**Crop-spraying drone, 40 L**

**Who and why**
- For farmers and small contractors who spray fields and orchards where a tractor can't go.
- Sold online by our brand. It arrives folded, and the buyer sets it up alone.

**What it must do**
- Carry 40 L (40 kg) of spray liquid.
- Hover for 0.12 h fully loaded.
- Spray at least 14 L/min, with droplet size adjustable in flight.
- Show the pilot how much liquid is left.
- Sense obstacles ahead and behind, and give the pilot a forward view.
- Land under control if any one motor stops at full load.

**Size and handling**
- Empty mass with battery: 60 kg at most.
- Ready to fly: fits a 3.5 m square pad.
- Folded, blades on: fits a space 1.7 m wide, 1.3 m long and 1.1 m high.
- One person unfolds it without tools in under 2 minutes.
- It must not start with an arm unlocked.

**Must accept**
- Our battery pack: 52.2 V, 30 Ah, 12.1 kg, body 284 × 137 × 308 mm. Its contacts are rated at 300 A, and it switches its own output.

**Rough use**
- Hard landings and transport knocks of 3 g, either way up, with the tank full: nothing comes loose or bends for good.
- Daily hose washing; pesticide, fertiliser and dust.
- The owner can change a blade, motor or pump with hand tools, so that damage doesn't mean a return.

**Volume and supply**
- 30,000 a year.
- The maker is an established drone firm with machining, moulding, printing, composites, sheet metal, electronics and flight-test departments. Its suppliers cover castings, rubber, blown and thermoformed plastics, extrusions, forgings, springs, wound parts, tube work, motors and batteries.

## Design

**1. Lifting 40 kg with one motor dead**

At the brief's limit the aircraft weighs 60 + 40 = 100 kg, or 981 N. I compare three layouts on the 3.5 m pad by ideal hover power, T × √(T / 2ρA).

- Four single 1.7 m rotors need 6.5 kW, the least. But with one stopped, a corner has no lift, so this layout fails the brief.
- Eight 0.93 m rotors in a ring need 8.4 kW, and eight arms to unfold.
- Four arms with a rotor above and below each end need 8.1 kW at 1,372 mm diameter. I choose this one.

My mass budget is 52 kg empty, so 92 kg and 902 N at take-off, or 113 N a rotor. If one rotor stops, the rest can be rebalanced so that none gives more than 902 / 6 = 150 N, which is 1.33 times hover.

**2. What the pack can feed**

I budget 12 kW for the motors in hover: 29 A to each of eight controllers. The pack holds 52.2 × 30 = 1,566 Wh, and 0.12 h at 12 kW takes 1,440 Wh.

The outrunners, built round bought stators and magnet rings, give 15 N m lasting and 20 N m peak. At 29 × 52.2 = 1,514 W, torque stays below 15 N m if the rotor turns faster than 1,514 / 15 = 101 rad/s, or 964 rpm. Peak over lasting torque is also 1.33, so the dead-motor case is covered only if hover needs 15 N m or less; its speed and torque must be measured.

Direct drive avoids a gearbox. The shaft runs in two 6005 bearings. Their 25 mm bore is set by the hollow shaft that the spray line needs (decision 7).

**3. Arms longer than the body**

An arm reaches 757 mm from pivot to rotor axis, but the hinges on one side are only 559 mm apart lengthwise. Arms folding at one level would collide. I slope the side beams 11°, which puts the rear hinges 111 mm higher. The front arms fold rearward and down through 117°, the rear ones forward and up through 121°.

The tube is carbon fibre, 49.9 outside and 46 inside. With one motor dead, the neighbouring corners each lift 2 × 150 = 300 N, which bends the tube at the end of its socket: 300 N × 649 mm / 3,390 mm³ = 57 MPa. Aluminium of the same size would add about 0.2 kg an arm.

At the hinge the moment is then 300 × 0.757 = 227 N m. Two bronze bushes 69 mm apart take 3.3 kN each, or 33 MPa on a 10 × 10 mm bearing area.

**4. A lock that needs no tool**

A lever's cam passes 25° over centre behind a pin on the arm and squeezes two polyurethane buffers by 1 mm. I estimate 35 N m about the pivot, to be tested. It must exceed the 20 N m that one motor puts there when its partner is dead. Thrust also presses the front arms into their buffers, by up to 300 × sin 11.5° × 0.757 = 45 N m. That would slacken the cam, so the squeeze must be worked out anew before release. A springy hook keeps the lever shut. An inductive sensor in each hinge fork sees the arm's root when the arm is fully out, and the flight controller starts only when all four do. A loose-pin lock would be simpler, but leaves play and a part to lose.

**5. Blades that fold and don't flutter**

Each blade turns on a steel sleeve between two aluminium plates. At 2,500 rpm a 0.26 kg blade pulls 0.26 × 262² × 0.32 = 5.7 kN. I mould it in PPS-GF40, up to 6.5 mm thick, with the thickness carried forward. Flutter is estimated at 2,850 rpm, to be proved by spinning. A freshly charged pack could spin an unloaded motor to 58.8 × 48 = 2,822 rpm, so the controllers must cap speed at 2,500.

**6. A tank that is weighed but can't jump out**

The blown HDPE tank stands on three 50 kg load cells, whose buttons sit in sockets 7 mm deep. A 3 g knock upward lifts with 44.5 × 9.81 × 3 = 1,310 N, so the tank needs holding. Straps would falsify the weight. Instead, a shoulder bolt on each side floats in a steel keeper's window and touches only after 1.5 mm of lift.

**7. Spraying into the downwash**

A boom would have to fold too. I hang one spinning-disc atomizer below each rear pod, where the rotors drive the spray down. Disc speed sets droplet size, which a fixed nozzle can't do.

The hose runs through the hinge and arm tube, then down a fixed 18 mm post inside the lower motor's 20 mm shaft bore, with 1 mm clear all round. Two magnet-coupled pumps need no shaft seal. Their vane tips move at 0.0215 × 838 = 18 m/s, good for about ½ρu² = 1.6 bar.

**8. Power and signals in a washed machine**

The covers are only fairings, so controllers and distribution boards are potted and their signal plugs sealed. Power joints are sleeved bullets inside the pods and booted studs on the boards. Each controller's fins stand in the downwash. Battery current enters a rear board; an AWG6 trunk along each beam carries 59 A to the nose. Arm wires run inside the tubes. One radar stands on the nose, the other hangs under the rear crossbar; a tilting camera looks ahead.

**9. Landing**

Two bent 28 × 2 mm tubes form the legs. The centre of mass must lie under the rotors' middle, which is 264 mm behind the front feet and 348 mm ahead of the rear ones. So at 3 g each front foot takes 92 × 9.81 × 3 × 348 / 612 / 2 = 770 N. At the knee, up to 96 mm off the foot's line, that gives 770 × 96 / 992 = 75 MPa.

**Making it at 30,000 a year**

- Extruded, sawn and drilled 6061: side beams, cross members, motor bases. They need a constant section.
- Die-cast A380: forks, arm roots, stator carriers, motor bells, controller housings. They need draft; bearing seats and pivots are machined afterwards.
- Forged and milled 6061: blade plates.
- Injection moulded: blades, covers, trays, pods, pumps. Threads on pump parts are cut after moulding.
- Blow moulded HDPE: the tank. Everything welded to it is HDPE too.
- Bought: stators and magnet rings, pump and atomizer motors, arm tubes, bearings, sensors, valves, flow meter, battery.

**Order of assembly**

1. Join beams, forks and cross members; add load cells and keepers.
2. Clamp on legs and crossbars.
3. Fit trays and boards, pot them, lay the trunks, add belly covers.
4. Build motors and controllers aside, then the arms; hang, latch and wire them.
5. Close the pods; fit blades, atomizers and top covers.
6. Lower in the tank with its pumps, drive its two bolts from outside, slide in the battery.

For service, a pump comes off with two bolts, its union, hose nut and plug. Motors unplug inside the pod; for the two lower rear ones, the atomizer and its hose come off first.

**Check against the brief**

- 40 L and 40 kg: 40 kg is the design load; that the tank holds 40 L isn't shown, so its volume must be worked out from the model and gauged on the first tanks.
- 0.12 h hover: missed at the mass I count, and with hardly any reserve at the 52 kg budgeted. Motors and everything else take up to (232 + 12) × 0.12 = 29.3 Ah of the pack's 30. My count of pieces comes nearer 56 kg than 52, and at that mass, with everything on, it would fall short. At least 2.4 kg must come off, besides whatever the changes below add: at 53.6 kg the motors' 238 A and the other 12 A just empty the pack, so any reserve must come from the larger rotors asked for below.
- 60 kg empty: met at 52 kg budgeted or 56 kg counted, but with only 4 kg to spare for the changes below; the finished aircraft must be weighed.
- 14 L/min: to be tested; designed for 16. At that flow the discs slow from 12,000 to 7,000 rpm, so the finest drops need a lower flow. The range of drop sizes is still to be measured.
- Liquid left: weighed; accuracy to be tested.
- Obstacle sensing and view: fitted, to be tested.
- One motor dead: to be tested. Six motors at 1.33 times hover thrust take 6/8 × 1.33^1.5 = 1.15 times the hover power. That is 232 × 1.15 = 267 A, plus about 12 A for everything else, of the 300 A allowed. At 56 kg empty it would come to about 297 A. At 52 kg the limit leaves only about 15% lasting thrust above full weight; all eight motors can't reach peak power together. That is too thin: larger rotors on longer arms must lower the hover current, their size to be worked out against pad, folded space, weight, motor torque and flutter, and the speed cap set anew for the longer blades.
- 3.5 m pad: met by the model, about 3.1 × 2.85 m; to be checked again with the larger rotors.
- Folded space: met by the model, about 1.45 m wide, 1.1 m long and 0.93 m high; longer arms and blades will take up some of the room left, so this too must be checked again. The rear lower blades, parked 40° outward, set the width.
- Unfolding in 2 minutes without tools: no tools needed; time to be tested. For setting up alone, the box must open so that nobody lifts the aircraft, about 44 kg without its pack.
- No start with an arm unlocked: missed. The sensors see the arm's position, not the lever. An unlatched arm rests on unsqueezed buffers, about 1 mm further off, which should be out of their range; that is still to be tested. But an arm pressed home with its lever open would pass, and could fold in flight. Each lever needs a sensor of its own that sees it hooked shut, and the start must wait for these too; that costs one more lead an arm.
- Battery pack: fits as drawn, with 1 mm to spare between guides 285 mm apart, which must be checked against tolerances; hover draws 244 of its 300 A.
- 3 g knocks: missed at one place; drop tests must cover the rest. The tank's bolts take 1,310 / 2 = 655 N each, which their keepers and lugs have yet to prove, and I estimate that the inner rear corner of its shoulder yields locally. Its wall may also blow thin at the front. Both spots must be blown thicker, by an amount still to be worked out, which adds weight. Right way up, the front load cell carries about 50 kg, its full rating, so its safe overload must be confirmed or a stronger cell fitted. Upside down, the battery's latch must hold 12.1 × 9.81 × 3 = 356 N, which is still to be tested.
- Washing and chemicals: missed at some plugs, the rest to be tested. The camera, video and aerial plugs in the nose and the RTK antennas' plugs in the tail aren't sealed types. Sealed ones must replace them, and will need more room.
- Owner repairs: met for blade, motor and pump, with hex keys and spanners; two screws free a rotor's blades, and four a motor once its pod's two half shells are off, which are held by two screws each.
- 30,000 a year: the processes suit it, but 240,000 motors and 480,000 blades a year need capacity that is still to be confirmed.

The model that follows still lacks these five changes and the latch's new squeeze. I won't release it to fly without that squeeze, the lever sensors, the larger rotors and the weight saving; tank wall and plugs must follow before the first sale.

design.py (build123d, millimetres) builds the pieces and their assembly, and ends with product, the parts list, where each made piece names the folder of its shop programs. Part 1 of 5:

FILE: design.py
"""Folding coaxial crop-spraying drone, 40 L. The nose points to -y, the aircraft's left side is +x, the feet stand on z = 0."""
import math
from contextlib import contextmanager
from functools import cache

from build123d import *


FRONT, REAR, LEFT, RIGHT = -1, 1, 1, -1
BOTH = (1, -1)
UP, DOWN = (0, 0, 1), (0, 0, -1)
DRAFT, THREAD_DRAFT = 1, 0.6

# Centre frame
FRAME_SLOPE = 11
BEAM_CENTRE = (-26, 563)
BEAM_LENGTH, BEAM_HEIGHT, BEAM_WALL = 490, 58, 2
BEAM_IN, BEAM_OUT = 170, 192
BEAM_X = (BEAM_IN + BEAM_OUT) / 2
SPIGOT_LENGTH, SPIGOT_SCREWS = 68, [(y, s * 15) for y in (14, 54) for s in BOTH]
FORK_RIM, FORK_FLOOR, FORK_FILLET = 169, 185.5, 1.2
FORK_CELLS = {FRONT: [[(-17, 39), (16, 38), (24.7, -34.5), (-17, -41.5)], [(-52, -8.5), (-43, 37), (-20.4, 38), (-20.4, -15)], [(-51.5, -15.5), (-20.4, -20.5), (-20.4, -42), (-43, -45.5)]],
              REAR: [[(-17, 39.5), (25.7, 33), (15.5, -35), (8, -57), (-17, -66)], [(-58.5, 28), (-33.5, 41.5), (-20.4, 40), (-20.4, -12), (-49.8, -17.5)],
                     [(-49.8, -22.2), (-20.4, -16.5), (-20.4, -63), (-46.3, -31)]]}  # the hollows between the tub's ribs, seen from the cross member
SENSOR_AT, SENSOR_LENGTH, SENSOR_PROUD = (34, 25), 25, {FRONT: 7, REAR: 5}  # 1 short of the open arm's tongue
MEMBER_WIDTH, MEMBER_HEIGHT, MEMBER_WALL = 30, 56, 2
MEMBER_OFFSET, MEMBER_PORT = (17, -3), (9, 21)  # from the pivot, outward and up at the rear
LEDGE_TOP, LEDGE_END, LEDGE_SCREWS = -12, 33, [(x, 25) for x in (-116, -40, 40, 116)]
TRUNK_X, TRUNK_Z, TRUNK_HOLE = 156, 2, 22  # where a trunk passes the cross members

# Arms: pivot y and z, lean of the pivot toward the rear, spread from crosswise, roll of the pod about the tube
PIVOT_X = 217
HINGES = {FRONT: (-302, 497, 7, 33, 11.5), REAR: (257, 608, 9, 37, -1)}
FOLDED = 84  # a folded arm's angle from crosswise
ARM_LENGTH, ARM_OFFSET, KINK, KINK_X = 757, 14, 3, 40
TUBE_D, TUBE_BORE, TUBE_START, TUBE_END = 49.9, 46, 55, ARM_LENGTH - 14
CHEEK_IN, CHEEK_OUT, CHEEK_FACE = 30.5, 39, 37.5
CHEEK_FEET = [(-26.7, -9.5), (6.5, 40.5)]  # a cheek is blended into the floor toward its loaded ends, and left thin over the rib
TONGUE_HALF, TONGUE_FACE, STOP_X, SOCKET_END, SOCKET_D = 30, 29.4, 48, 108, 58
SOCKET_BORE, TUBE_SCREWS, TUBE_SCREW_SEAT = TUBE_D + 0.3, (66, 78), 33  # a glue line of 0.15, and two screws that stand in the tube's wall
STOP_FLANGE, BUFFER, BUFFER_SQUEEZE, BUFFERS = 6, 8, 1, [(-36, s * 34.5) for s in BOTH]  # the latch squeezes them against the cheeks, with 35 N m about the pivot
STOP_FACE = STOP_X - BUFFER + BUFFER_SQUEEZE
PIVOT_D, BUSH_D, BUSH_FLANGE = 10, 14, 2  # ISO 4379
LINK_PIN, LEVER_PIN, LINK_EDGE, LINK_TIE = (42, -54), (115, -56), 6.5, (47, -12)
CAM_R, CAM_THROW, CAM_LINE, PAST_CENTRE, CATCH_D = 9, 5, 196, 25, 6
SLEEVE_D, SLEEVE_START, SLEEVE_LENGTH, SLEEVE_TURN, SLEEVE_DRAFT = 55, 140, 45, 7, 0.7
HOOK_T, HOOK_HALF, HOOK_BARB, HOOK_REACH, HOOK_TAB = 1.8, 3.5, 1.5, 44, 51  # the safety hook, from the tube's axis
GUARD_IN, GUARD_OUT, GUARD_TOP, GUARD_PIN = 13, 15, 37, (177, -31)
CRADLE_AT, CRADLE_SCREWS = 165, (52, 80)

# Landing gear; the hoop's corners lie in its own plane
SPLAY, TRACK = 5.3, 453
HOOP_D, HOOP_WALL, HOOP_BEND = 28, 2, 62
HOOP = [(-305.5, 453), (-360, 144), (-328, 16.6), (-213, 16.6), (-116, 102), (194, 102), (298, 16.6), (420, 16.6), (434, 150), (287.5, 543)]
FEET, FOOT_WALL = (-264, 348), 2.5
TEE_DOWN = {FRONT: 179, REAR: 328}  # along the leg from its top
TEE_SKEW, CROSSBAR_D, CROSSBAR_GAP, TEE_BAR_SCREW = 5.1, 20, 17, 46
TEE_SCREWS = [(23, 25), (19, -26)]
CAP_OUTLINE = [(-33, 0, 3), (33, 0, 3), (24, 56, 3), (-24, 56, 3)]
CAP_SCREWS = [(s * u, v) for s in BOTH for u, v in ((25, 10), (21.5, 38))]

# Rotor drive, z from the middle of the pod
BASE_HALF, BASE_IN, BASE_OUT, BASE_FROM, BASE_TO = 42, 28, 32, -56, 28
MOTOR_SCREW, SHELL_SCREW, TAB_SCREW, PINCH_SCREW = (20, 36), (-34, 36), (-48, 22), (-47, 33.5)
STATOR_D, STATOR_BORE, STATOR_Z, STATOR_STACK, STATOR_LEADS = 100, 80, 60, 33, 52
RING_D, RING_SEAT, RING_TOP = 113, 108, 102
SHAFT_D, SHAFT_BORE, SHAFT_END, BEARING_D, BEARING_W, BEARING_Z = 25, 20, 44.5, 47, 12, (48, 80)  # 6005
BEARING_SEATS, WAVE_SPRING = (BEARING_D + 0.04, BEARING_D - 0.02), 2  # in the first, F7, the wave spring preloads the ring while its retaining compound sets; the second is N7
FAN_D, BELL_TOP, FAN_TOP, HUB_TOP = 128, 105, 115, 116
HUB_SCREWS = [(a * 13, b * 15) for a in BOTH for b in BOTH]
INNER_CLAMP, OUTER_CLAMP, BLADE_EYE, BLADE_WASHER, BLADE_BOLT, BLADE_SLEEVE, BLADE_BOSS = 11, 6, 12, 1, 40, 14, 33
CLAMP_GAP = BLADE_EYE + 2 * BLADE_WASHER
BLADE_Z = HUB_TOP + INNER_CLAMP + CLAMP_GAP / 2
ROTOR_D, UPPER_PITCH, LOWER_PITCH, CONING, CAMBER = 1372, 330, 381, 30, 0.04
BLADE_SPAN = ROTOR_D / 2 - BLADE_BOLT
# along the blade, leading edge, trailing edge, thickness, share of the pitch angle
BLADE_ROWS = [(1, 14, 14, 6.4, 0), (24, 17, 20, 6.4, 0), (45, 19, 29, 6.5, 0.25), (75, 22, 41, 6.5, 0.6), (115, 27, 55, 6.5, 0.9), (170, 29, 63, 6.5, 1), (235, 28, 59, 6.5, 1),
              (310, 25, 49, 6.4, 1), (395, 22, 41, 6, 1), (480, 19, 35, 5.2, 1), (565, 16, 29, 4.2, 1), (BLADE_SPAN, 13, 22, 3, 1)]
EYE_HUB, EYE_RIM, EYE_WEB = 22, 1.4, 6  # the eye is cored from both sides between its hub and its rim
AZIMUTH = {(FRONT, LEFT): (-28, -15), (FRONT, RIGHT): (86, -82), (REAR, LEFT): (-86, -72), (REAR, RIGHT): (-20, 32)}

# Pod and speed controllers; the controller's z is outward from the tube
POD_WALL, POD_TOP, POD_BAND = 2.2, 72, 30
ESC_FROM, ESC_TO, ESC_HALF, ESC_FLOOR, ESC_WALL, LENS_FROM = -152, -56, 28, 48, 2.5, -166
ESC_BOARD, ESC_BOARD_X, ESC_BOARD_Z, ESC_PEDESTAL, ESC_POTTING = (88, 48), -104, 45, 47, 40
ESC_BOARD_SCREWS = [(x, s * y) for x, y in ((-39, 19), (40.5, 20.5)) for s in BOTH]
ESC_SUPPLY, SUPPLY_PITCH, ESC_PHASES, PHASE_PITCH, WIRE_HOLE = (21.5, -20.4), 7, (20, 0), 12, 3.2
ESC_CANS, ESC_CAN_D = [(x, y) for x in (-5.2, -16.4, -27.6) for y in (-16.2, 0, 16.2)], 10
TRANSISTOR, TRANSISTOR_OFFSET = (10.4, 9.9, 2.3), 10  # either side of a phase wire
ESC_CAN_BASE, ESC_BYPASS, CHIP_1210 = (10.7, 10.7, 1.5), [(31.5, s * 20.7) for s in BOTH], (3.2, 2.5, 2.1)
# The controller's other large parts: place on the board and size, with the height negative on the underside
ESC_PARTS = {"L1": ((-37.5, 10), (6, 6, 4.5)), "R1": ((9, 20.5), (6.3, 3.2, 1.4)), "U6": ((-39.5, -10.5), (3.2, 4.5, 1.7)), "U1": ((-22, 0), (7, 7, -1.6)),
             "U5": ((-28.5, 16), (4, 5.2, -1.8)), "U7": ((-18.5, -16.3), (4, 5.2, -1.8)), "U9": ((-6, -19), (4.4, 2.6, -1.8))}
ESC_COVER_SCREW = (-130, 38)

# Lance and atomizer, in the pod's coordinates
POST_D, POST_BORE, POST_TOP, POST_END = 18, 15, 30, 186
LANCE_TOP, LANCE_HALF, LANCE_WALL, LANCE_MOUNT = -153, 17, 2.2, (-158, -180)
LANCE_OUTLINE = [(18, 190, 4), (18, 248, 4), (-19, 248, 3), (-24, 326, 5), (-62, 326, 3), (-80, 306, 4), (-32, 210, 12), (-16, 190, 4)]  # x, and depth below the middle of the pod
LANCE_SCREWS = [(-24, -222), (-33, -308), (-49, -266)]
ATOMIZER_X, ATOMIZER_Z, ATOMIZER_D, ATOMIZER_TOP, SKIRT_D, BULKHEAD = -62, -394, 50, 76, 76, 36
NIPPLE_ROOT = (22, 21)

# Covers: the rim is half the outline at the seam
COVER_WALL, COVER_BLEND = 2.5, 6
NOSE_SEAM, NOSE_RIM = 552, [(0, -514), (78, -514), (146, -486), (194, -294), (194, -200)]
TAIL_SEAM, TAIL_RIM = 652, [(0, 432), (128, 432), (150, 414), (184, 278), (164, 258), (0, 258)]
NOSE_FLOOR, NOSE_ARCH, NOSE_BACK, TAIL_FLOOR, TAIL_TOP, TAIL_FRONT = 422, 478, -356, 562, 684, 306
HOOD_AT = {FRONT: (-405, 513, 5), REAR: (359, 616, 8)}  # y, z and downward slope toward the fork
HOOD_DEPTH, HOOD_SCREWS, HOOD_WINDOW = 32, [(-13.5, s * 16) for s in BOTH], (-24, 30)
SEAM_SCREWS, SEAM_SCREW_DROP, PANEL_SEAM, CHIN_LUG = (-472, -366), 7, 91, (104, -472.7, 22.4)
RADAR_AT, RADAR_D, RADAR_BAND, RADAR_HEIGHT, RADAR_CUP = (0, -387, 606), 108, 20, 142, 26
RADAR_SCREWS = [(43 * math.cos(math.radians(a)), 43 * math.sin(math.radians(a))) for a in (30, 150, 270)]
REAR_RADAR_X, REAR_RADAR_DROP, HANGER_HALF = 86, 72, 9
EYE_AT, LAMP_AT, AERIAL_AT, RTK_AT = (65, -468, 587), (112, -500, 534), (108, -378), (150, 297, 697)
GIMBAL_Y, CAMERA_DROP, STEREO_DROP = -405, 100, 60
GIMBAL_SCREWS = [(-18, -20), (18, -20)]
# Trays, x and y as on the aircraft
TRAY_WALL, TRAY_RIB, TRAY_EAR_X, TRAY_EAR = 2.5, 17, 106, 3
TRAY_HOLE, EAR_SCREWS = 4.6, [(s * TRAY_EAR_X, 0) for s in BOTH]  # clearance for the screws into the cross member, and the ears' places on its top
TRAY_SPAN = {FRONT: (-336, -486), REAR: (291, 418)}
COVER_POSTS = {FRONT: [(82, -448, 578), (82, -343, 590)], REAR: [(104, 405, 668), (118, 322, 668)]}
BELLY_SCREWS = {FRONT: [(50, -370), (50, -416)], REAR: [(80, 402), (80, 318)]}
BOARD_AT = {FRONT: (0, -395, 503), REAR: (0, 344, 612)}
BOARD_SIZE = {FRONT: (190, 80), REAR: (190, 100)}
BOARD_SCREWS = {end: [(a * 84, b * (size[1] / 2 - 6)) for a in BOTH for b in BOTH] for end, size in BOARD_SIZE.items()}
CASE_WALL, CASE_STANDOFF, CASE_TOP = 1.6, 2.4, 9
STRIP_X, STRIP_Y, STRIP_TOP, STUD_TOP, STUD_PITCH, STUD_HOLE, LUG = 68, {FRONT: 0, REAR: -4}, 12, 21, 13, 4.2, 1.2
MODULE_Y, MODULE_SCREW = {FRONT: -461, REAR: 356}, 64
BOARD_T, CAMERA_PORT, HOVER_AMPS, FULL_VOLTS = 1.6, (0, 8, 26), 29, 58.8
ARM_TIE, RADAR_TIE, LINK_PORT = {FRONT: (120, -421, 530), REAR: (120, 376, 637)}, (118, 341, 634), (38, 405)
# On the distribution boards: each socket's place and pins, its size by its pins, the place and turn of each converter and of its two capacitors, the branch fuses and the surge suppressor
SOCKETS = {FRONT: {"J3": (50, -31, 8), "J4": (-50, -31, 8), "J5": (50, 31, 6), "J6": (-50, 31, 6), "J7": (50, 18, 3), "J8": (-50, 18, 3), "J9": (7.5, -15, 8), "J10": (-21, -27, 4),
                   "J11": (50, 4, 4), "J12": (35, -33, 2), "J13": (-35, -33, 2), "J14": (-8, 32, 4), "J15": (21, -29, 8), "J16": (-9, -15, 3)},
           REAR: {"J3": (50, 25, 8), "J4": (-50, 25, 8), "J5": (50, -9, 6), "J6": (-50, -9, 6), "J7": (17, -10, 3), "J8": (-17, -10, 3), "J9": (-38, 41, 6), "J10": (38, 41, 8),
                  "J11": (17, 7, 4), "J12": (33, -10, 4), "J13": (-33, -10, 4), "J14": (0, -10, 2), "J15": (50, 8, 4), "J16": (-50, 8, 4)}}
SOCKET_SIZES = {2: (8.1, 7), 3: (8.4, 9), 4: (8.4, 11), 6: (12.8, 9.8), 8: (12.5, 11.8)}  # JST JWPF
CONVERTER, CONVERTERS = (25.4, 50.8), {FRONT: [((29, 8), 0), ((-29, 8), 0)], REAR: [((2, 35), 90)]}
CONVERTER_CAPS = {FRONT: [[((22.9, 36.6), 0), ((20.3, -20.4), 0)], [((-35.1, 36.6), 0), ((-39.2, -21.1), 270)]], REAR: [[((-27.3, 31.4), 180), ((31.1, 24.8), 0)]]}
FUSE, FUSE_X, FUSED_STUDS = (13.2, 10, 6.5), STRIP_X + 15, {FRONT: (1, 3), REAR: (1, 3, 4)}
SUPPRESSOR, SUPPRESSOR_AT = (7.1, 6.2, 2.5), {FRONT: (50, -18), REAR: (0, 4)}

# Tank: its outline at the mould's parting, with the lean of each side toward the front and the rear
TANK_WALL, TANK_BLEND, TANK_TOP, TANK_FLOOR = 2.5, 14, 753, 280
TANK_UPPER = [((0, -54, TANK_TOP), 1, 1), ((174, -54, TANK_TOP), 1, 1), ((207, -128, 716), 36, 1), ((207, -160, 593), 1, FRAME_SLOPE), ((0, -160, 593), 0, 0)]
TANK_LOWER = [((154, -187, 640), 1, 1), ((154, 8, 300), 1, 1), ((134, 20, TANK_FLOOR), 0, 0)]
NECK_AT, NECK_D, NECK_SEAM, NECK_TOP = (128, -54), 100, 760, 791
NECK_PITCH, NECK_THREAD, THREAD_NOSE = 3, 20.5, 6.5  # M100 x 3
CELL_HEIGHT, CELL_AT, CELL_SCREW, FRONT_CELL_Y, CELL_BUTTON, TANK_SADDLE = 22, 78, 21, -282, 18, 4
STRAP_AT, METER_SCREW, SADDLE_AT, SADDLE_EYE = 114, 40, 168, (-13, 0, 7)

# Lift stops: on each side a bolt through a lug of the tank floats in the window of a keeper on the beam, so that the cells take all the weight
KEEPER_AT, KEEPER_Z = -50, 39  # the bolts' axis from the beams' middle, abreast of the full tank's centre of mass
FLOAT_UP, FLOAT_DOWN, FLOAT_SIDE = 1.5, 3, 4.5  # sideways and lengthwise more than the buttons have in their sockets
TANK_BOLT_D, TANK_BOLT_GRIP, TANK_BOLT_THREAD, INSERT_D = 6, 25, 8, 6  # shoulder screw in an M5 heat-set insert
KEEPER_T, KEEPER_HALF, KEEPER_FOOT, KEEPER_TOP, KEEPER_HOLE, PEG_D, PEG_H = 2.5, 24, -27.5, 10, 4.6, 4, 1.4
KEEPER_SCREWS, KEEPER_PEGS = ([(s * x, -19) for s in BOTH] for x in (7, 17))
LUG_HALF, LUG_PAD, LUG_EAR, LUG_BOSS = 45, 3, 4, 14

# Pumps; a pump's z is outward from the tee
PUMP_Y, PUMP_DROP, PUMP_OUTLET = 26, 39, 35
UNION_D, UNION_PITCH, UNION_BORE, UNION_SEAL = 30, 2, 23, 1.6  # M30 x 2
TEE_END, TEE_THREAD, DRAIN_END, DRAIN_THREAD, VOLUTE_THREAD, COLLAR_HALF = 30, 9.5, 52, 18, 12, 9
VOLUTE_R, VOLUTE_MID, VOLUTE_END, PUMP_MOTOR_Z, PUMP_MOTOR_END, PUMP_MOTOR_D = 29, 59, 68, 100, 130, 52
PUMP_SCREWS = [(a * 23.5, b * 23.5) for a in BOTH for b in BOTH]
BRACKET_WEB, BRACKET_SCREWS = 3.6, [(-19.5, 29.5), (-33, 15)]
HOSE_TAILS, BARB = {13: (10, 16, 1.5, 11, 9), 10: (7.5, 12, 1, 8, 6)}, 4  # for each hose its bore, the nut's thread and pitch, and the lengths of stem and thread

# Battery
BATTERY_HALF, BATTERY_FROM, BATTERY_TO, BATTERY_BOTTOM, BATTERY_TOP, CONTACT_TOP = 142, 118, 255, 392, 700, 662
GUIDE_Y, GUIDE_HALF, GUIDE_SCREW, GUIDE_TOP = 187, 25, 21, 32


# ---------------------------------------------------------------- features

def tan(degrees):
    return math.tan(math.radians(degrees))


def polar(radius, degrees):
    return Vector(radius * math.cos(math.radians(degrees)), radius * math.sin(math.radians(degrees)))


def both_ways(half):
    """An outline from its half at +x."""
    return [*half, *[(-c[0], *c[1:]) for c in reversed(half) if c[0]]]


def oblong(x0, x1, y0, y1, r=0):
    return [(x0, y0, r), (x1, y0, r), (x1, y1, r), (x0, y1, r)]


def sketch(corners, inset=0, z=0):
    """The face inside corners (x, y) or (x, y, radius), drawn in by inset."""
    points = [Vector(c[0], c[1], z) for c in corners]
    sense = math.copysign(1, sum(a.cross(b).Z for a, b in zip(points, points[1:] + points[:1])))
    turns = []
    for k, (p, corner) in enumerate(zip(points, corners)):
        a, b = (p - points[k - 1]).normalized(), (points[(k + 1) % len(points)] - p).normalized()
        p += Vector(0, 0, sense).cross(a + b) * (inset / (1 + a.dot(b)))
        if len(corner) > 2 and corner[2]:
            r, half = max(corner[2] - inset * math.copysign(1, sense * a.cross(b).Z), 0.2), math.acos(a.dot(b)) / 2
            turns.append([p - a * r * math.tan(half), p + (b - a).normalized() * r * (1 / math.cos(half) - 1), p + b * r * math.tan(half)])
        else:
            turns.append([p])
    edges = []
    for turn_, following in zip(turns, turns[1:] + turns[:1]):
        edges += [Edge.make_three_point_arc(*turn_)] if len(turn_) > 1 else []
        edges.append(Edge.make_line(turn_[-1], following[0]))
    return Face(Wire(edges))


def prism(corners, z0, z1, draft=DRAFT, inset=0, on=Plane.XY, back=None):
    """The outline at z0 drawn to z1 with draft, and to the other side as far as back."""
    if not draft:
        z0 = z0 if back is None else back
        return Solid.extrude(on * sketch(corners, inset, z0), on.z_dir * (z1 - z0))
    levels = (z0, z1) if back is None else (back, z0, z1)
    return Solid.make_loft([on * sketch(corners, inset + abs(z - z0) * tan(draft), z).outer_wire() for z in levels], ruled=True)


def spun(profile, on=Plane.XY):
    """The profile (radius, z) turned about z."""
    return on * Solid.revolve(Plane.XZ * sketch(profile), 360, Axis.Z)


def cone(at, d, z0, z1, draft=DRAFT, on=Plane.XY, back=None):
    """A round post of diameter d at z0 that narrows toward z1, and toward back."""
    levels = (z0, z1) if back is None else (back, z0, z1)
    return on * spun([(0, levels[0]), *[(d / 2 - abs(z - z0) * tan(draft), z) for z in levels], (0, z1)], Plane((at[0], at[1], 0)))


def pad(*sizes, mode=Mode.ADD, **more):
    add(prism(*sizes, **more), mode=mode)


def pocket(*sizes, **more):
    add(prism(*sizes, **more), mode=Mode.SUBTRACT)


def trim(*sizes, **more):
    add(prism(*sizes, **more), mode=Mode.INTERSECT)


def bosses(places, *sizes, **more):
    add([cone(at, *sizes, **more) for at in places])


def bores(places, *sizes, **more):
    add([cone(at, *sizes, **more) for at in places], mode=Mode.SUBTRACT)


def turn(profile, on=Plane.XY, mode=Mode.ADD):
    add(spun(profile, on), mode=mode)


def around(solid, count, start=0, mode=Mode.ADD):
    add([Rot(Z=start + 360 * k / count) * solid for k in range(count)], mode=mode)


def hose_tail(hose, on, foot=0):
    """A barbed stem above the thread for its nut; z from the tip."""
    bore, d, _, stem, length = HOSE_TAILS[hose]
    r = bore / 2
    turn([(0, 0), (r, 0), (r + 0.8, -BARB), (r + 0.25, -BARB - 0.3), (r + 0.25, 0.1 - stem), (d / 2, -stem), (d / 2, -stem - length - foot), (0, -stem - length - foot)], on)


def seat(at, normal):
    """A place whose z is the normal."""
    return Plane(Vector(at), z_dir=Vector(normal)).location


def point(place, *xyz):
    return (place * Pos(*xyz)).position


def heading(place, *xyz):
    return point(place, *xyz) - place.position


TAP_DRILL = {3: 2.5, 4: 3.3, 5: 4.2, 6: 5, 8: 6.8}


def hole(at, along, d, depth, **more):
    return {"at": tuple(Vector(at)), "along": tuple(Vector(along)), "d": d, "depth": depth, **more}


def tapped(at, along, size, length):
    return hole(at, along, TAP_DRILL[size], length + 0.7 * size, tap=size, tap_depth=length)


def reamed(at, along, d, depth):
    return hole(at, along, round(d - (0.2 if d < 13 else 0.5), 1), depth, ream=d)


def spot_face(at, along, d, depth):
    return hole(at, along, d, depth, angle=180)


def drill(holes):
    for h in holes:
        r, depth = h.get("ream", h["d"]) / 2, h["depth"]
        mouth = [(h["tap"] / 2, 0), (h["tap"] / 2, h["tap_depth"]), (r, h["tap_depth"])] if "tap" in h else [(r, 0)]
        turn([(0, 0), *mouth, (r, depth - (0 if "angle" in h else r * tan(31))), (0, depth)], Plane(h["at"], z_dir=h["along"]), Mode.SUBTRACT)


def facet(a, b, c):
    return Vector(a), (Vector(b) - Vector(a)).cross(Vector(c) - Vector(a)).normalized()


def across(a, b):
    """The crosswise facet through two points (y, z)."""
    return facet((0, *a), (0, *b), (1, *a))


def leaning(a, b, z, lean):
    """The facet through an edge of a rim; a positive lean narrows it upward, a negative one downward."""
    inward = Vector(0, 0, 1 if a[1] < 0 else -1).cross(Vector(b) - Vector(a)).normalized()
    return facet((*a, z), (*b, z), Vector(*a, z + 1) + inward * tan(lean))


def faceted(facets, middle, blend, wall=0):
    """The body inside the facets and their mirror images, with blended edges; with a wall, the room in it."""
    middle = Vector(middle)
    body = Solid.make_box(900, 900, 900, Plane(middle - Vector(450, 450, 450)))
    for origin, normal in facets:
        normal = normal if normal.dot(origin - middle) > 0 else -normal
        for side in BOTH if abs(normal.X) > 1e-6 else (1,):
            o, n = (Vector(side * v.X, v.Y, v.Z) for v in (origin, normal))
            body = body.split(Plane(o - n * blend, z_dir=n), Keep.BOTTOM)
    return body.offset_3d([], blend - wall, kind=Kind.ARC)


def mirrored(part, about=Plane.YZ):
    with BuildPart() as other:
        add(part)
        mirror(about=about, mode=Mode.REPLACE)
    return other.part


# ---------------------------------------------------------------- skeleton

BEAMS = Pos(0, *BEAM_CENTRE) * Rot(X=FRAME_SLOPE)


def on_side(place, side, turned="z"):
    """A place on the left, or its image on the right, for a piece that is its own mirror image along the named axis."""
    if side == LEFT:
        return place
    o, x, z = (Vector(-v.X, v.Y, v.Z) for v in (place.position, heading(place, 1, 0, 0), heading(place, 0, 0, 1)))
    return Plane(o, -x if turned == "x" else x, -z if turned == "z" else z).location


def fork_place(end):
    return Pos(0, *HINGES[end][:2])


def hinge_place(end, side):
    """On the pivot: x along the open arm, y the way it folds."""
    lean, spread = HINGES[end][2:4]
    return fork_place(end) * Pos(side * PIVOT_X, 0, 0) * Rot(X=90 + 90 * end - lean) * Rot(Y=90 - 90 * side) * Rot(Z=-spread)


def tube_place(side):
    """The tube's axis, seen from the pivot."""
    return Pos(KINK_X, -ARM_OFFSET, 0) * Rot(Y=side * KINK) * Pos(-KINK_X, 0, 0)


def pod_place(end, side):
    """Between the motors: x outward along the tube, z up the rotors' axis."""
    return hinge_place(end, side) * tube_place(side) * Pos(ARM_LENGTH, 0, 0) * Rot(X=90 + end * side * (90 - HINGES[end][4]))


def fold_range(end):
    return HINGES[end][3] + FOLDED


def member_place(end):
    return fork_place(end) * Pos(0, end * MEMBER_OFFSET[0], end * MEMBER_OFFSET[1]) * Rot(Z=90 - 90 * end)


def tray_z(end):
    return member_place(end).position.Z + LEDGE_TOP


HOOP_PLACE = Plane((TRACK / 2, 0, 0), (0, 1, 0), (1, 0, tan(SPLAY))).location


def leg_place(end):
    """At the top of a left leg: y down the leg, z outward."""
    top, knee = HOOP[:2] if end == FRONT else HOOP[:-3:-1]
    return HOOP_PLACE * Pos(*top) * Rot(Z=math.degrees(math.atan2(knee[1] - top[1], knee[0] - top[0])) - 90)


def tee_place(end):
    """Where a crossbar meets the left leg: x along the crossbar, y up the leg."""
    leg = leg_place(end)
    return Plane(point(leg, 0, TEE_DOWN[end], 0), (-1, 0, 0), Vector(-1, 0, 0).cross(heading(leg, 0, -1, 0))).location


def cradle_place(end):
    """On the left beam's face beside the folded arm: x outward, y toward the beam."""
    arm = hinge_place(end, LEFT) * Rot(Z=fold_range(end)) * tube_place(LEFT)
    at, along = point(arm, CRADLE_AT, 0, 0), heading(arm, 1, 0, 0)
    return Plane((BEAM_OUT, at.Y, at.Z), (1, 0, 0), (0, -along.Y, -along.Z)).location


def wall_place(edge, z0, lean, y, z):
    """On a cover's left wall: z out of it, x level and toward the middle of the aircraft."""
    origin, normal = leaning(*edge, z0, lean)
    normal = normal if normal.X > 0 else -normal
    x = origin.X - (normal.Y * (y - origin.Y) + normal.Z * (z - origin.Z)) / normal.X
    return Plane((x, y, z), Vector(edge[1]) - Vector(edge[0]), normal).location


def hood_place(end):
    y, z, slope = HOOD_AT[end]
    rim, seam = (NOSE_RIM, NOSE_SEAM) if end == FRONT else (TAIL_RIM, TAIL_SEAM)
    return wall_place(rim[2:4], seam, -3, y, z) * Rot(Z=end * slope)


LAMP_PLACE = wall_place(NOSE_RIM[1:3], NOSE_SEAM, -2, *LAMP_AT[1:])
GUIDE_PLACE = Plane((BATTERY_HALF + 0.5, GUIDE_Y, BEAM_CENTRE[1] + (GUIDE_Y - BEAM_CENTRE[0]) * tan(FRAME_SLOPE)), (0, 1, 0), (1, 0, 0)).location
GUIDE_DEPTH = BEAM_IN - GUIDE_PLACE.position.X
KEEPER_PLACE = BEAMS * Pos(BEAM_IN, KEEPER_AT, KEEPER_Z) * Plane.YZ.location
SUMP = Pos(0, TANK_LOWER[-1][0][1], TANK_FLOOR) * Rot(X=-DRAFT) * Pos(0, PUMP_Y - TANK_LOWER[-1][0][1], -PUMP_DROP)
CAM_CENTRE = polar(CAM_THROW, CAM_LINE + PAST_CENTRE)
CATCH = Vector(LEVER_PIN) + CAM_CENTRE + polar(CAM_R + CATCH_D / 2, CAM_LINE)
CRADLE_REACH = round(point(hinge_place(FRONT, LEFT) * Rot(Z=fold_range(FRONT)) * tube_place(LEFT), CRADLE_AT, 0, 0).X - BEAM_OUT, 1)


def both_sides(holes):
    return holes + other_side(holes)


def other_side(holes, axis=0):
    return [{**h, **{key: tuple(-v if k == axis else v for k, v in enumerate(h[key])) for key in ("at", "along")}} for h in holes]


# ---------------------------------------------------------------- centre frame

def spigot_screws(end):
    return [(BEAM_OUT, end * (BEAM_LENGTH / 2 - y), z) for y, z in SPIGOT_SCREWS]


def beam_holes():
    own, top = BEAMS.inverse(), BEAM_HEIGHT / 2
    return [*[hole(at, (-1, 0, 0), 5.5, 5) for end in BOTH for at in spigot_screws(end)],
            *[hole(point(own * cradle_place(end), 0, y, 0), (-1, 0, 0), 3.3, 5) for end in BOTH for y in CRADLE_SCREWS],
            *[hole(point(own * GUIDE_PLACE, 0, s * GUIDE_SCREW, GUIDE_DEPTH), (1, 0, 0), 3.3, 5) for s in BOTH],
            *[hole(point(own * KEEPER_PLACE, *at, 0), (1, 0, 0), d, 5) for places, d in ((KEEPER_SCREWS, 3.3), (KEEPER_PEGS, PEG_D + 0.3)) for at in places],
            *[hole((BEAM_X, CELL_AT + s * CELL_SCREW, top), DOWN, 3.3, 5) for s in BOTH],
            *[hole((BEAM_X, y, -top), UP, 3.3, 5) for y in (STRAP_AT, SADDLE_AT)]]


@cache
def make_side_beam_left():
    with BuildPart() as beam:
        with BuildSketch(Plane.XZ), Locations((BEAM_X, 0)):
            RectangleRounded(BEAM_OUT - BEAM_IN, BEAM_HEIGHT, BEAM_WALL)
            Rectangle(BEAM_OUT - BEAM_IN - 2 * BEAM_WALL, BEAM_HEIGHT - 2 * BEAM_WALL, mode=Mode.SUBTRACT)
        extrude(amount=BEAM_LENGTH / 2, both=True)
        drill(beam_holes())
    return beam.part


def make_side_beam_right():
    return mirrored(make_side_beam_left())


MEMBER_PORTS = [(a * MEMBER_PORT[0], b * MEMBER_PORT[1]) for a in BOTH for b in BOTH]
MEMBER_TOP_SCREWS = (-68, -16, 16, 68)  # battery connector outside, front load cell inside
MEMBER_HOLES = [*both_sides([*[tapped((FORK_FLOOR, *at), (-1, 0, 0), 6, 21) for at in MEMBER_PORTS], hole((TRUNK_X, -MEMBER_WIDTH / 2, TRUNK_Z), (0, 1, 0), TRUNK_HOLE, 39),
                             hole((FORK_FLOOR, 24.7, LEDGE_TOP - 1.5), (-1, 0, 0), 19, 26)]),
                *[hole((*at, LEDGE_TOP), DOWN, 3.3, 5) for at in LEDGE_SCREWS], *[hole((x, 0, MEMBER_HEIGHT / 2), DOWN, 3.3, 5) for x in (*MEMBER_TOP_SCREWS, TRAY_EAR_X, -TRAY_EAR_X)]]


def member_section():
    with BuildSketch() as section:
        RectangleRounded(MEMBER_WIDTH, MEMBER_HEIGHT, 2)
        y, z = MEMBER_WIDTH / 2 - MEMBER_WALL, MEMBER_HEIGHT / 2 - MEMBER_WALL
        add(sketch(both_ways([(4, -z, 1), (4, -16, 3), (y, -16, 1), (y, 16, 1), (4, 16, 3), (4, z, 1)])), mode=Mode.SUBTRACT)
        add(sketch(oblong(y + 1, LEDGE_END, LEDGE_TOP - 3, LEDGE_TOP, 0.5)))
        with Locations(*MEMBER_PORTS):
            Circle(TAP_DRILL[6] / 2, mode=Mode.SUBTRACT)
    return section.sketch


def make_cross_member():
    with BuildPart() as member:
        extrude(Plane.YZ * member_section(), FORK_FLOOR, both=True)
        drill(MEMBER_HOLES)
    return member.part


def fork_frames(end):
    """Seen from a left fork: the plane between its cheeks (x crosswise, z up the pivot), the beams, the leg and the cross member."""
    own = fork_place(end).inverse()
    return Rot(X=-HINGES[end][2]), own * BEAMS, own * leg_place(end), own * member_place(end)


def from_side(place, corners, r=0):
    """Points of a place as an outline seen along x."""
    return [(p.Y, p.Z, r) for p in (point(place, *c) for c in corners)]


def fork_tub(end):
    """The outline of the tub that takes the cross member's end."""
    cheeks, beams, leg, _ = fork_frames(end)
    return [*from_side(beams, [(0, end * BEAM_LENGTH / 2, s * BEAM_HEIGHT / 2) for s in (-1, 1)], 4),
            *from_side(cheeks, [(0, -end * 28, 41)] * (end == REAR) + [(0, end * 42, 41), (0, end * 42, -41)], 4),
            *from_side(leg, [(0, -3, 0), (33, -3, 0)] if end == REAR else [(-33, -3, 0)], 4), *from_side(cheeks, [(0, -29, -41)] * (end == REAR), 4)]


def fork_spigot(end, length=SPIGOT_LENGTH, root=3.4):
    """Its tip stands upright."""
    half = BEAM_HEIGHT / 2 - BEAM_WALL - 0.2
    return from_side(fork_frames(end)[1], [(0, end * (BEAM_LENGTH / 2 + y) + (y < 0) * z * tan(FRAME_SLOPE), z) for y, z, _ in oblong(-length, root, -half, half)], 2)


def cheek_outline(end, cut_away):
    """Seen along the pivot: crosswise, and fore and aft. The upper cheek is cut away over the cable sleeve."""
    arm = Pos(PIVOT_X, 0, 0) * Rot(Z=-HINGES[end][3])
    ear = point(arm, *LINK_PIN, 0)
    nose = [point(arm, x, y, 0) for x, y in ((0, 17), (43, 15), (STOP_X - 1, -ARM_OFFSET), (STOP_FACE, -30), (STOP_FACE, -42), (STOP_X, -48), (50, -58))]
    back = [(ear.X - 8, ear.Y - 9.3), (BEAM_OUT, -42.7), (FORK_RIM, -42.2), (FORK_RIM, -40), (BEAM_OUT - 2, -40)] if cut_away else [(FORK_RIM, ear.Y - 10.3), (FORK_RIM, 23)]
    back += [(BEAM_OUT - 2, 27), (BEAM_OUT + 2.2, 24.6), (BEAM_OUT + 6, 21.5), (BEAM_OUT + 13, 19)]
    return [(x, -end * y) for x, y in [*[(p.X, p.Y) for p in nose], (ear.X + 2, ear.Y - 9), *back]]


def cheek_section(end, side):
    return from_side(fork_frames(end)[0], [(0, end * s, side * h) for s, h, _ in oblong(-30, 90, CHEEK_IN, CHEEK_OUT)])


def cheek_plane(end):
    """Between the cheeks, x along the open arm, z up."""
    return Plane(fork_frames(end)[0] * Pos(PIVOT_X, 0, 0) * Rot(Z=end * HINGES[end][3]))


def recess_outline(end):
    return [(x, -end * y, 3) for x, y in ((-22, 5), (0, 14), (39.5, 12), (43.5, -14), (41, -21), (-8, -21))]


def cheek_recess(end):
    """In the upper cheek; it leaves a rim, a boss round the pivot and two ribs."""
    floor, top, lean = CHEEK_FACE - 1.2, CHEEK_OUT + 1, 20
    ribs = [Rot(Z=end * angle) * prism(oblong(0, 30, -1.6, 1.6), floor - 1, top + 0.5, 12) for angle in (55, 100)]
    return cheek_plane(end) * (prism(recess_outline(end), top, floor, lean) - [cone((0, 0), 26, floor - 1, top + 1, lean), *ribs])


def fork_cells(end):
    for cell in FORK_CELLS[end]:
        hollow = prism(from_side(fork_frames(end)[3], [(0, *corner) for corner in cell]), FORK_RIM - 15, FORK_FLOOR, inset=-0.25, on=Plane.YZ)
        yield hollow.fillet(FORK_FILLET, hollow.edges() - hollow.edges().group_by(Axis.X)[0])


def sensor_place(end):
    """On the outer face of a left fork's floor, beside the cross member."""
    at = point(fork_frames(end)[0], BEAM_OUT, end * SENSOR_AT[0], end * SENSOR_AT[1])
    return seat(at, (1, 0, 0))


def saddle_outline(end):
    return from_side(fork_frames(end)[2], [(u, v or -8, 0) for u, v, _ in CAP_OUTLINE], 3)


def fork_holes(end):
    cheeks, beams, leg, member = fork_frames(end)
    up, hinge = heading(cheeks, 0, 0, 1), fork_place(end).inverse() * hinge_place(end, LEFT)
    holes = []
    for at, d, face in ((hinge.position, BUSH_D, 21), (point(hinge, *LINK_PIN, 0), 6, 12)):
        holes += [spot_face(at + up * s * CHEEK_OUT, up * -s, face, CHEEK_OUT - CHEEK_FACE) for s in BOTH]
        holes += [reamed(at + up * s * CHEEK_FACE, up * -s, d, 14) for s in BOTH] if d < BUSH_D else [reamed(at + up * CHEEK_FACE, -up, d, 2 * CHEEK_FACE + 7)]
    return [*holes, *[tapped(point(beams, x - BEAM_WALL, y, z), (-1, 0, 0), 5, 10) for x, y, z in spigot_screws(end)],
            hole(sensor_place(end).position, (-1, 0, 0), 4.5, 12, tap=5, pitch=0.5, tap_depth=9.5),
            *[hole((BEAM_OUT, y, z), (-1, 0, 0), 6.6, 10) for y, z, _ in from_side(member, [(0, *at) for at in MEMBER_PORTS])],
            *[tapped(point(leg, *at, 0), heading(leg, *DOWN), 4, 8) for at in CAP_SCREWS]]


@cache
def fork(end, cast=False):
    """A left corner of the frame: tub, spigot for the beam, two cheeks for the arm, saddle for the leg."""
    cheeks, beams, leg, _ = fork_frames(end)
    tube = Plane(leg * Rot(X=-90))
    with BuildPart() as corner:
        pad(oblong(-40, 40, -12, 70), 0, -6, 0, on=Plane(leg))
        add(cone((0, 0), HOOP_D + 8, -12, 70, 0, tube).split(Plane(leg), Keep.BOTTOM))
        pad(from_side(leg, [(u, v, 0) for u, v, _ in oblong(-40, 40, -5, -2)]), leg.position.X - 2, FORK_RIM, 2, on=Plane.YZ)
        trim(saddle_outline(end), leg.position.X + 8, 140, on=Plane.YZ)
        pad(fork_tub(end), FORK_RIM, BEAM_OUT, on=Plane.YZ)
        pad(fork_spigot(end), BEAM_IN + BEAM_WALL + 0.2, BEAM_OUT - BEAM_WALL, on=Plane.YZ)
        for side in BOTH:
            plan = prism(cheek_outline(end, side > 0), -50, 50, 0, on=Plane(cheeks))
            add(prism(cheek_section(end, side), FORK_RIM, 280, 0.8, on=Plane.YZ) & plan)
            for span in CHEEK_FEET:
                foot = from_side(cheeks, [(0, end * s, side * h) for s, h, _ in oblong(*span, CHEEK_IN - 1.3, CHEEK_OUT + 1.3)], 2.5)
                pad(foot, BEAM_OUT, BEAM_OUT + 2.2, 42, on=Plane.YZ)
        add(list(fork_cells(end)), mode=Mode.SUBTRACT)
        add(cheek_recess(end), mode=Mode.SUBTRACT)
        pocket(fork_spigot(end), BEAM_IN, BEAM_OUT - BEAM_WALL - 6.5, 2, 3.5, on=Plane.YZ)
        bores([(0, 0)], HOOP_D + 0.1, 0, 80, 0, tube)
        if not cast:
            drill(fork_holes(end))
    return corner.part


def make_hinge_fork_front_left():
    return fork(FRONT)


def make_hinge_fork_front_right():
    return mirrored(fork(FRONT))


def make_hinge_fork_rear_left():
    return fork(REAR)


def make_hinge_fork_rear_right():
    return mirrored(fork(REAR))


CAP_GAP, CAP_FLANGE = 0.3, 4  # the screws draw the gap shut on the leg


def make_leg_cap():
    with BuildPart() as cap:
        pad(oblong(-40, 40, -5, 65), CAP_GAP, CAP_FLANGE, 0)
        bosses([(0, 0)], HOOP_D + 6, 5, -65, 0, Plane.XZ)
        trim([(u, v or 2, r) for u, v, r in CAP_OUTLINE], CAP_GAP, 20, 2)
        bores([(0, 0)], HOOP_D, 5, -65, 0, Plane.XZ)
        bores(CAP_SCREWS, 5, CAP_FLANGE, 0, 3)
    return cap.part


def make_landing_hoop():
    with BuildPart() as hoop:
        with BuildLine() as path:
            FilletPolyline(*HOOP, radius=HOOP_BEND)
        with BuildSketch(Plane(HOOP[0], z_dir=Vector(HOOP[1]) - Vector(HOOP[0]))):
            Circle(HOOP_D / 2)
            Circle(HOOP_D / 2 - HOOP_WALL, mode=Mode.SUBTRACT)
        sweep(path=path.wire())
    return hoop.part


def crossbar_half(end):
    return round(tee_place(end).position.X - CROSSBAR_GAP)


def crossbar_holes(end):
    return [hole((s * (tee_place(end).position.X - TEE_BAR_SCREW), 0, -s * CROSSBAR_D / 2), (0, 0, s), 2.7, 4) for s in BOTH]


def crossbar(end):
    with BuildPart() as bar:
        with BuildSketch(Plane.YZ):
            Circle(CROSSBAR_D / 2)
            Circle(CROSSBAR_D / 2 - HOOP_WALL, mode=Mode.SUBTRACT)
        extrude(amount=crossbar_half(end), both=True)
        drill(crossbar_holes(end))
    return bar.part


def make_front_crossbar():
    return crossbar(FRONT)


def make_rear_crossbar():
    return crossbar(REAR)


TEE_LEG = Plane(Rot(Z=-TEE_SKEW) * Rot(X=-90))
TEE_WALL, TEE_CAP, TEE_BODY = 3, (4, 0), (2.8, 10)  # each half's screw hole and post height; the halves stand CAP_GAP off the middle, so that they squeeze

def tee_half(screw_hole, boss):
    with BuildPart() as half:
        bosses([(0, 0)], HOOP_D + 2 * TEE_WALL, -45, 45, 0, TEE_LEG)
        bosses([(0, 0)], CROSSBAR_D + 2 * TEE_WALL, 0, 65, 0, Plane.YZ)
        pad([(0, -33), (23, -33, 5), (42, -8), (42, 8), (27, 32, 5), (0, 32)], 0, TEE_WALL)
        if boss:
            bosses(TEE_SCREWS, 7.5, 0, boss)
        bosses([(TEE_BAR_SCREW, 0)], 9, 0, CROSSBAR_D / 2 + TEE_WALL + 0.5)
        trim([(-30, -35), (58, -43), (58, 33), (-30, 41)], CAP_GAP, 25)
        bores([(0, 0)], HOOP_D + 0.1, -50, 50, 0, TEE_LEG)
        bores([(0, 0)], CROSSBAR_D + 0.1, 0, 70, 0, Plane.YZ)
        bores(TEE_SCREWS, screw_hole, max(boss, TEE_WALL), -1, 0.5)
        bores([(TEE_BAR_SCREW, 0)], 4, 15, 5, 0.5)
    return half.part


def make_tee_clamp_cap():
    return tee_half(*TEE_CAP)


def make_tee_clamp_body():
    return mirrored(tee_half(*TEE_BODY), Plane.XY)


FOOT_SCREW_Y = HOOP_D / 2 + 7
FOOT_HOLES = [hole((4.5, FOOT_SCREW_Y, 0), (-1, 0, 0), 2.7, 16), hole((4.5, FOOT_SCREW_Y, 0), (-1, 0, 0), 3.8, 4.5, angle=180)]


def make_foot(moulded=False):
    with BuildPart() as foot:
        bosses([(0, 0)], HOOP_D + 2 * FOOT_WALL, 0, 14, back=-14)
        pad(oblong(-8.5, 4.5, HOOP_D / 2 - 2, FOOT_SCREW_Y + 5, 1), 0, 6, back=-6)
        bores([(0, 0)], HOOP_D, -15, 15, 0)
        pocket(oblong(-0.6, 0.6, 0, 30), 0, 15, -DRAFT, back=-15)
        if not moulded:
            drill(FOOT_HOLES)
    return foot.part


CRADLE_FOOT, CRADLE_BARB = 4.5, 2.5
CRADLE_HOLES = [hole((CRADLE_FOOT, y, 0), (-1, 0, 0), 4.5, 7) for y in CRADLE_SCREWS]


def make_arm_cradle(moulded=False):
    """A springy fork on a ribbed bracket, which clips round the folded arm; its bore is coned both ways to meet the arm's slant."""
    c, r, band = CRADLE_REACH, SLEEVE_D / 2 + 0.2, 4.2
    bracket = [(c - 4, r + band), (c - 9, 42, 5), (0, 44), (0, 4, 6), (c - 34, -33, 20), (c - 9, -42, 5), (c - 4, -r - band)]
    prongs = [(c + 5.5, -r - band), (c + 22, -r - 9, 1.5), (c + 22, r + 9, 1.5), (c + 5.5, r + band)]
    with BuildPart() as cradle:
        pad(bracket + prongs, 0, 12, back=-12)
        pad(oblong(0, CRADLE_FOOT, 30, 90, 1), 0, 12, back=-12)
        for s in BOTH:
            hollow = prism(bracket, s * 12.5, s * 1.5, inset=3) - cone((c, 0), 2 * (r + band), 0, s * 13)
            add(hollow - [Pos(c, 0) * Rot(Z=a) * prism(oblong(0, 90, -1.3, 1.3), 0, s * 13) for a in (140, 175, 215)], mode=Mode.SUBTRACT)
        bores([(c, 0)], 2 * r, 0, 13, FOLDED - 91, back=-13)
        throat = r - CRADLE_BARB
        pocket([(c, -throat), (c + 14, -throat), (c + 28, -r - 8), (c + 28, r + 8), (c + 14, throat), (c, throat)], 0, 13, -DRAFT, back=-13)
        if not moulded:
            drill(CRADLE_HOLES)
    return cradle.part


GUIDE_POSTS = [(0, s * GUIDE_SCREW) for s in BOTH]


def make_battery_guide():
    """z from the face that the battery slides on; the trunk cables pass between the two posts."""
    with BuildPart() as guide:
        pad(oblong(-GUIDE_HALF, GUIDE_HALF, -172, GUIDE_TOP, 4), 0, 9)
        add([prism(oblong(x - 7, x + 7, y, y + 20.5, 1), 10, 2.5) for x in (-15.7, 0, 15.7) for y in range(-169, -40, 22)], mode=Mode.SUBTRACT)
        pocket(oblong(-22.7, 22.7, -36.5, 29.7, 2), 10, 2.5)
        bosses(GUIDE_POSTS, 14.6, 2, GUIDE_DEPTH)
        bores(GUIDE_POSTS, 10, 0, GUIDE_DEPTH - 3)
        bores(GUIDE_POSTS, 4.6, GUIDE_DEPTH - 4, GUIDE_DEPTH + 1)
    return guide.part


STRAP = (24, 3)
STRAP_HOLES = both_sides([hole((x, 0, 0), DOWN, 4.5, 6) for x in (METER_SCREW, BEAM_X)])


def make_meter_strap():
    with BuildPart() as strap:
        Box(2 * BEAM_OUT - 2, *STRAP, align=(Align.CENTER, Align.CENTER, Align.MAX))
        drill(STRAP_HOLES)
    return strap.part


# ---------------------------------------------------------------- arm and latch

ROOT_PARTING = Plane.XZ.offset(ARM_OFFSET)
ROOT_AXIS = Plane(tube_place(LEFT) * Rot(Y=90))
ROOT_HOLES = [spot_face(ROOT_AXIS.offset(SOCKET_END).origin, -ROOT_AXIS.z_dir, SOCKET_BORE, SOCKET_END - TUBE_START),
              *[spot_face((0, 0, s * TONGUE_HALF), (0, 0, -s), 18, TONGUE_HALF - TONGUE_FACE) for s in BOTH],
              reamed((0, 0, TONGUE_FACE), DOWN, PIVOT_D - 0.03, 2 * TONGUE_FACE + 6), reamed((CATCH.X, CATCH.Y, 9), DOWN, CATCH_D - 0.02, 22),
              *[tapped((STOP_X + STOP_FLANGE, *at), (-1, 0, 0), 3, STOP_FLANGE + 2) for at in BUFFERS],
              *[tapped(point(tube_place(LEFT), x, -TUBE_SCREW_SEAT, 0), (0, 1, 0), 5, 11) for x in TUBE_SCREWS]]
SOCKET_LEAD = 1


def root_core():
    """The socket's cored bore and the cable way behind it."""
    return spun([(0, STOP_X - 2), (19.6, STOP_X - 2), (20, TUBE_START + 0.5), (23.8, TUBE_START + 0.5), (24.7, SOCKET_END + 1), (0, SOCKET_END + 1)], ROOT_AXIS)


def root_room():
    """Between the tongue's flanges, which thicken toward the pivot."""
    return prism([(-25, -22), (12, -22), (38, -24.5), (STOP_X + 1.5, -24.5, 3), (STOP_X + 1.5, 24.5, 3), (38, 24.5), (12, 22), (-25, 22)], 34, -21, on=ROOT_PARTING)


@cache
def make_arm_root_left(cast=False):
    with BuildPart() as root:
        pad(oblong(-20, 51, -TONGUE_HALF, TONGUE_HALF), 0, 30, on=ROOT_PARTING, back=-30)
        trim([(-15, -ARM_OFFSET), (-14, 14, 13.5), (52, 14), (52, -42), (8, -42)], -40, 40, 0)
        pad(oblong(STOP_X, STOP_X + STOP_FLANGE, -CHEEK_OUT, CHEEK_OUT, 1.5), 0, 32.9, on=ROOT_PARTING, back=-30)
        bosses([(0, 0)], SOCKET_D, STOP_X + 3, SOCKET_END, 0, ROOT_AXIS)
        ear = prism([(86, -36), (CATCH.X - 6, CATCH.Y - 6.5, 5), (CATCH.X + 6, CATCH.Y - 6.5, 5), (107, -36)], -12, 12, 0)
        add([ear & prism(oblong(80, 112, s * 3.3, s * 9), 20, 60, on=ROOT_PARTING) for s in BOTH])
        add([prism(oblong(97, 106, s * 11, s * 17.5, 1.5), 16, -LINK_PIN[1] - LINK_EDGE - ARM_OFFSET, on=ROOT_PARTING) for s in BOTH])  # the cam's push seats the link on these
        pad(oblong(TUBE_SCREWS[0] - 6, TUBE_SCREWS[1] + 6, -5.6, 5.6, 5), 26, TUBE_SCREW_SEAT, 3, on=Plane(tube_place(LEFT) * Rot(X=90)))
        add(root_room(), mode=Mode.SUBTRACT)
        add(root_core(), mode=Mode.SUBTRACT)
        for s in BOTH:  # crossed ribs on the side that folds in
            pocket([(26, s * 3, 1), (42, s * 24, 1), (10, s * 24, 1)], -29, -24, 4, on=ROOT_PARTING)
            pocket([(26 + s * 2.5, 0, 1), (26 + s * 18.5, 21, 1), (26 + s * 18.5, -21, 1)], -29, -24, 4, on=ROOT_PARTING)
        if not cast:
            drill(ROOT_HOLES)
            bores([(0, 0)], SOCKET_BORE + 2 * SOCKET_LEAD, SOCKET_END, SOCKET_END - 2 * SOCKET_LEAD, 45, ROOT_AXIS)
    return root.part


def make_arm_root_right():
    return mirrored(make_arm_root_left(), Plane.XY)


PIVOT_GRIP, PIVOT_THREAD, PIVOT_RUNOUT, PIVOT_HEAD, PIVOT_SOCKET = 2 * (CHEEK_FACE + BUSH_FLANGE) + 0.3, 14, 1.3, (17, 5), (5, 3)


def make_pivot_bolt():
    with BuildPart() as bolt:
        with BuildSketch():
            RegularPolygon(PIVOT_HEAD[0] / 2, 6, major_radius=False)
        extrude(amount=PIVOT_HEAD[1])
        r, tip = PIVOT_D / 2, -PIVOT_GRIP - PIVOT_THREAD
        turn([(0, 0), (r, 0), (r, 0.5 - PIVOT_GRIP), (r - 0.3, -PIVOT_GRIP), (4, -PIVOT_GRIP), (4, tip), (0, tip)])
        hex_socket(PIVOT_SOCKET[0], PIVOT_HEAD[1], PIVOT_SOCKET[1])
    return bolt.part


LINK_PARTING = Plane.XZ.offset(1)
LINK_SIDE = [(-14, -30), (18, -30, 10), (46, -16, 10), (88, -16), (88, 16), (46, 16, 10), (18, 30, 10), (-14, 30)]
LINK_END = Vector(LEVER_PIN) - Vector(LINK_PIN)
LINK_HOLES = [*[reamed((0, 0, s * 30), (0, 0, -s), 6.03, 9) for s in BOTH], *[reamed((x, y, 17), DOWN, 4.97, 38) for x, y in ((LINK_END.X, LINK_END.Y), LINK_TIE)]]


def link_room():
    return prism(LINK_SIDE, -12, 24, inset=3.6, on=LINK_PARTING) & prism([(-12, 12), (90, 12), (90, -25), (53, -25), (52.5, -16), (14.8, -16), (-12, -1.3)], -40, 40, 0)


def make_latch_link(cast=False):
    with BuildPart() as link:
        pad(LINK_SIDE, 0, 20, on=LINK_PARTING, back=-10)
        pad(oblong(65, 88, -17, 17, 1), 0, 20, on=LINK_PARTING, back=-10)
        trim([(-8, -1), (-6, LINK_EDGE, 4), (79, LINK_EDGE, 4), (81, -1), (79, -10, 4), (58, -19, 10), (14, -19, 10), (-6, -8, 4)], -40, 40, 0)
        add(link_room(), mode=Mode.SUBTRACT)
        if not cast:
            drill(LINK_HOLES)
    return link.part


LEVER_HALF, LEVER_BORE = 11.8, 5.03
HOOK_SEAT = (SLEEVE_START - LEVER_PIN[0] - 0.4, -ARM_OFFSET - HOOK_REACH - LEVER_PIN[1] + 0.9)  # the edge of the lever's window that the barb lies over


def lever_window():
    """Its slanted wall pushes the hook aside as the lever shuts."""
    x, y = HOOK_SEAT
    return prism([(x + 0.2, y - 6), (x, y + 0.8), (x - 4.5, y + 9), (x - 5, 60), (x + 9.4, 60), (x + 8, y - 6)], -8, 8, 0) & prism(oblong(0, 60, -6.4, 6.4), -60, 9, on=Plane.XZ)


def make_latch_lever(cast=False):
    """The cam has passed its dead centre, and the sleeve's hook has sprung over the window's edge, when the handle lies on the sleeve."""
    rest, (x, y) = -ARM_OFFSET - SLEEVE_D / 2 + 0.1 - LEVER_PIN[1], HOOK_SEAT
    with BuildPart() as lever:
        bosses([(0, 0)], 11.5, 0, LEVER_HALF, back=-LEVER_HALF)
        bosses([tuple(CAM_CENTRE)], 2 * CAM_R, 0, 3, back=-3)
        pad([(0, -4), (13, -5.5, 6), (x - 3.5, y, 3), (x + 1.5, y, 3), (38, rest - 5, 6), (47, rest - 5, 6), (60, 1, 1.5), (63, 5, 1.5), (49, rest, 8), (35, rest, 8), (13, 0, 6), (0, 1)], 0, 9, back=-9)
        add(lever_window(), mode=Mode.SUBTRACT)
        bores([(0, 0)], 3.4, 0, LEVER_HALF + 1, -2, back=-LEVER_HALF - 1)
        if not cast:
            Hole(LEVER_BORE / 2)
    return lever.part


def ring(outside, bore, z0, z1, on=Plane.XY):
    with BuildPart() as piece:
        with BuildSketch(on.offset(z0)):
            Circle(outside / 2)
            if bore:
                Circle(bore / 2, mode=Mode.SUBTRACT)
        extrude(amount=z1 - z0)
    return piece.part


def turned(profile):
    with BuildPart() as piece:
        turn(profile)
    return piece.part


def tube_screw_seats(end, side):
    return [hinge_place(end, side) * tube_place(side) * seat((x, -TUBE_SCREW_SEAT, 0), (0, -1, 0)) for x in TUBE_SCREWS]


def make_arm_tube(end, side):
    """The angle between the holes at its two ends sets the rotors' tilt, so each corner has its own."""
    own = (pod_place(end, side) * Pos(-ARM_LENGTH, 0, 0)).inverse()
    with BuildPart() as tube:
        add(ring(TUBE_D, TUBE_BORE, TUBE_START, TUBE_END, Plane.YZ))
        bores([(ARM_LENGTH + CLOCKING_SCREW.position.X, 0)], 5.3, 0, TUBE_D, 0, POD_SIDE)
        for screw in tube_screw_seats(end, side):
            bores([(0, 0)], 5.2, 0, -TUBE_SCREW_SEAT, 0, Plane(own * screw))
    return tube.part


def sleeve_place(side):
    """Turned so that its hook stands in the lever's plane."""
    return tube_place(side) * Rot(X=-side * SLEEVE_TURN)


def sleeve_bore():
    middle = SLEEVE_START + SLEEVE_LENGTH / 2
    return cone((0, 0), TUBE_D + 0.1, middle, middle + SLEEVE_LENGTH, -SLEEVE_DRAFT, Plane.YZ, middle - SLEEVE_LENGTH)


SLEEVE_HOLES = [reamed((*GUARD_PIN, s * (GUARD_OUT + 0.4)), (0, 0, -s), 2.97, 6) for s in BOTH]


def make_arm_sleeve(moulded=False):
    """It carries the safety hook, which a thumb pushes outboard to free the lever, and two cheeks that guard the handle."""
    x, end, r = SLEEVE_START, SLEEVE_START + SLEEVE_LENGTH, SLEEVE_D / 2
    hook = [(x, 1 - r), (x, -HOOK_REACH), (x - HOOK_BARB, -HOOK_REACH - 0.05), (x - HOOK_BARB, -HOOK_REACH - 0.8), (x, -HOOK_REACH - 4), (x, -HOOK_TAB),
            (x + HOOK_T, 0.1 - HOOK_TAB, 0.8), (x + HOOK_T, -r - 0.2, 1.2), (x + HOOK_T + 2, -r), (x + HOOK_T + 2, 1 - r)]
    with BuildPart() as sleeve:
        bosses([(0, 0)], SLEEVE_D, x, end, SLEEVE_DRAFT, Plane.YZ)
        pad(hook, -HOOK_HALF, HOOK_HALF, 0)
        guard = prism([(x, -20), (x, -GUARD_TOP), (end - 4, 1 - GUARD_TOP, 5), (end - 1, -20)], -20, 20, 0)
        add([guard & prism(oblong(-GUARD_TOP - 2, -21.5, s * (GUARD_IN - 0.4), s * (GUARD_OUT + 0.4)), x, end, SLEEVE_DRAFT, on=Plane.YZ) for s in BOTH])
        add(sleeve_bore(), mode=Mode.SUBTRACT)
        if not moulded:
            drill(SLEEVE_HOLES)
    return sleeve.part
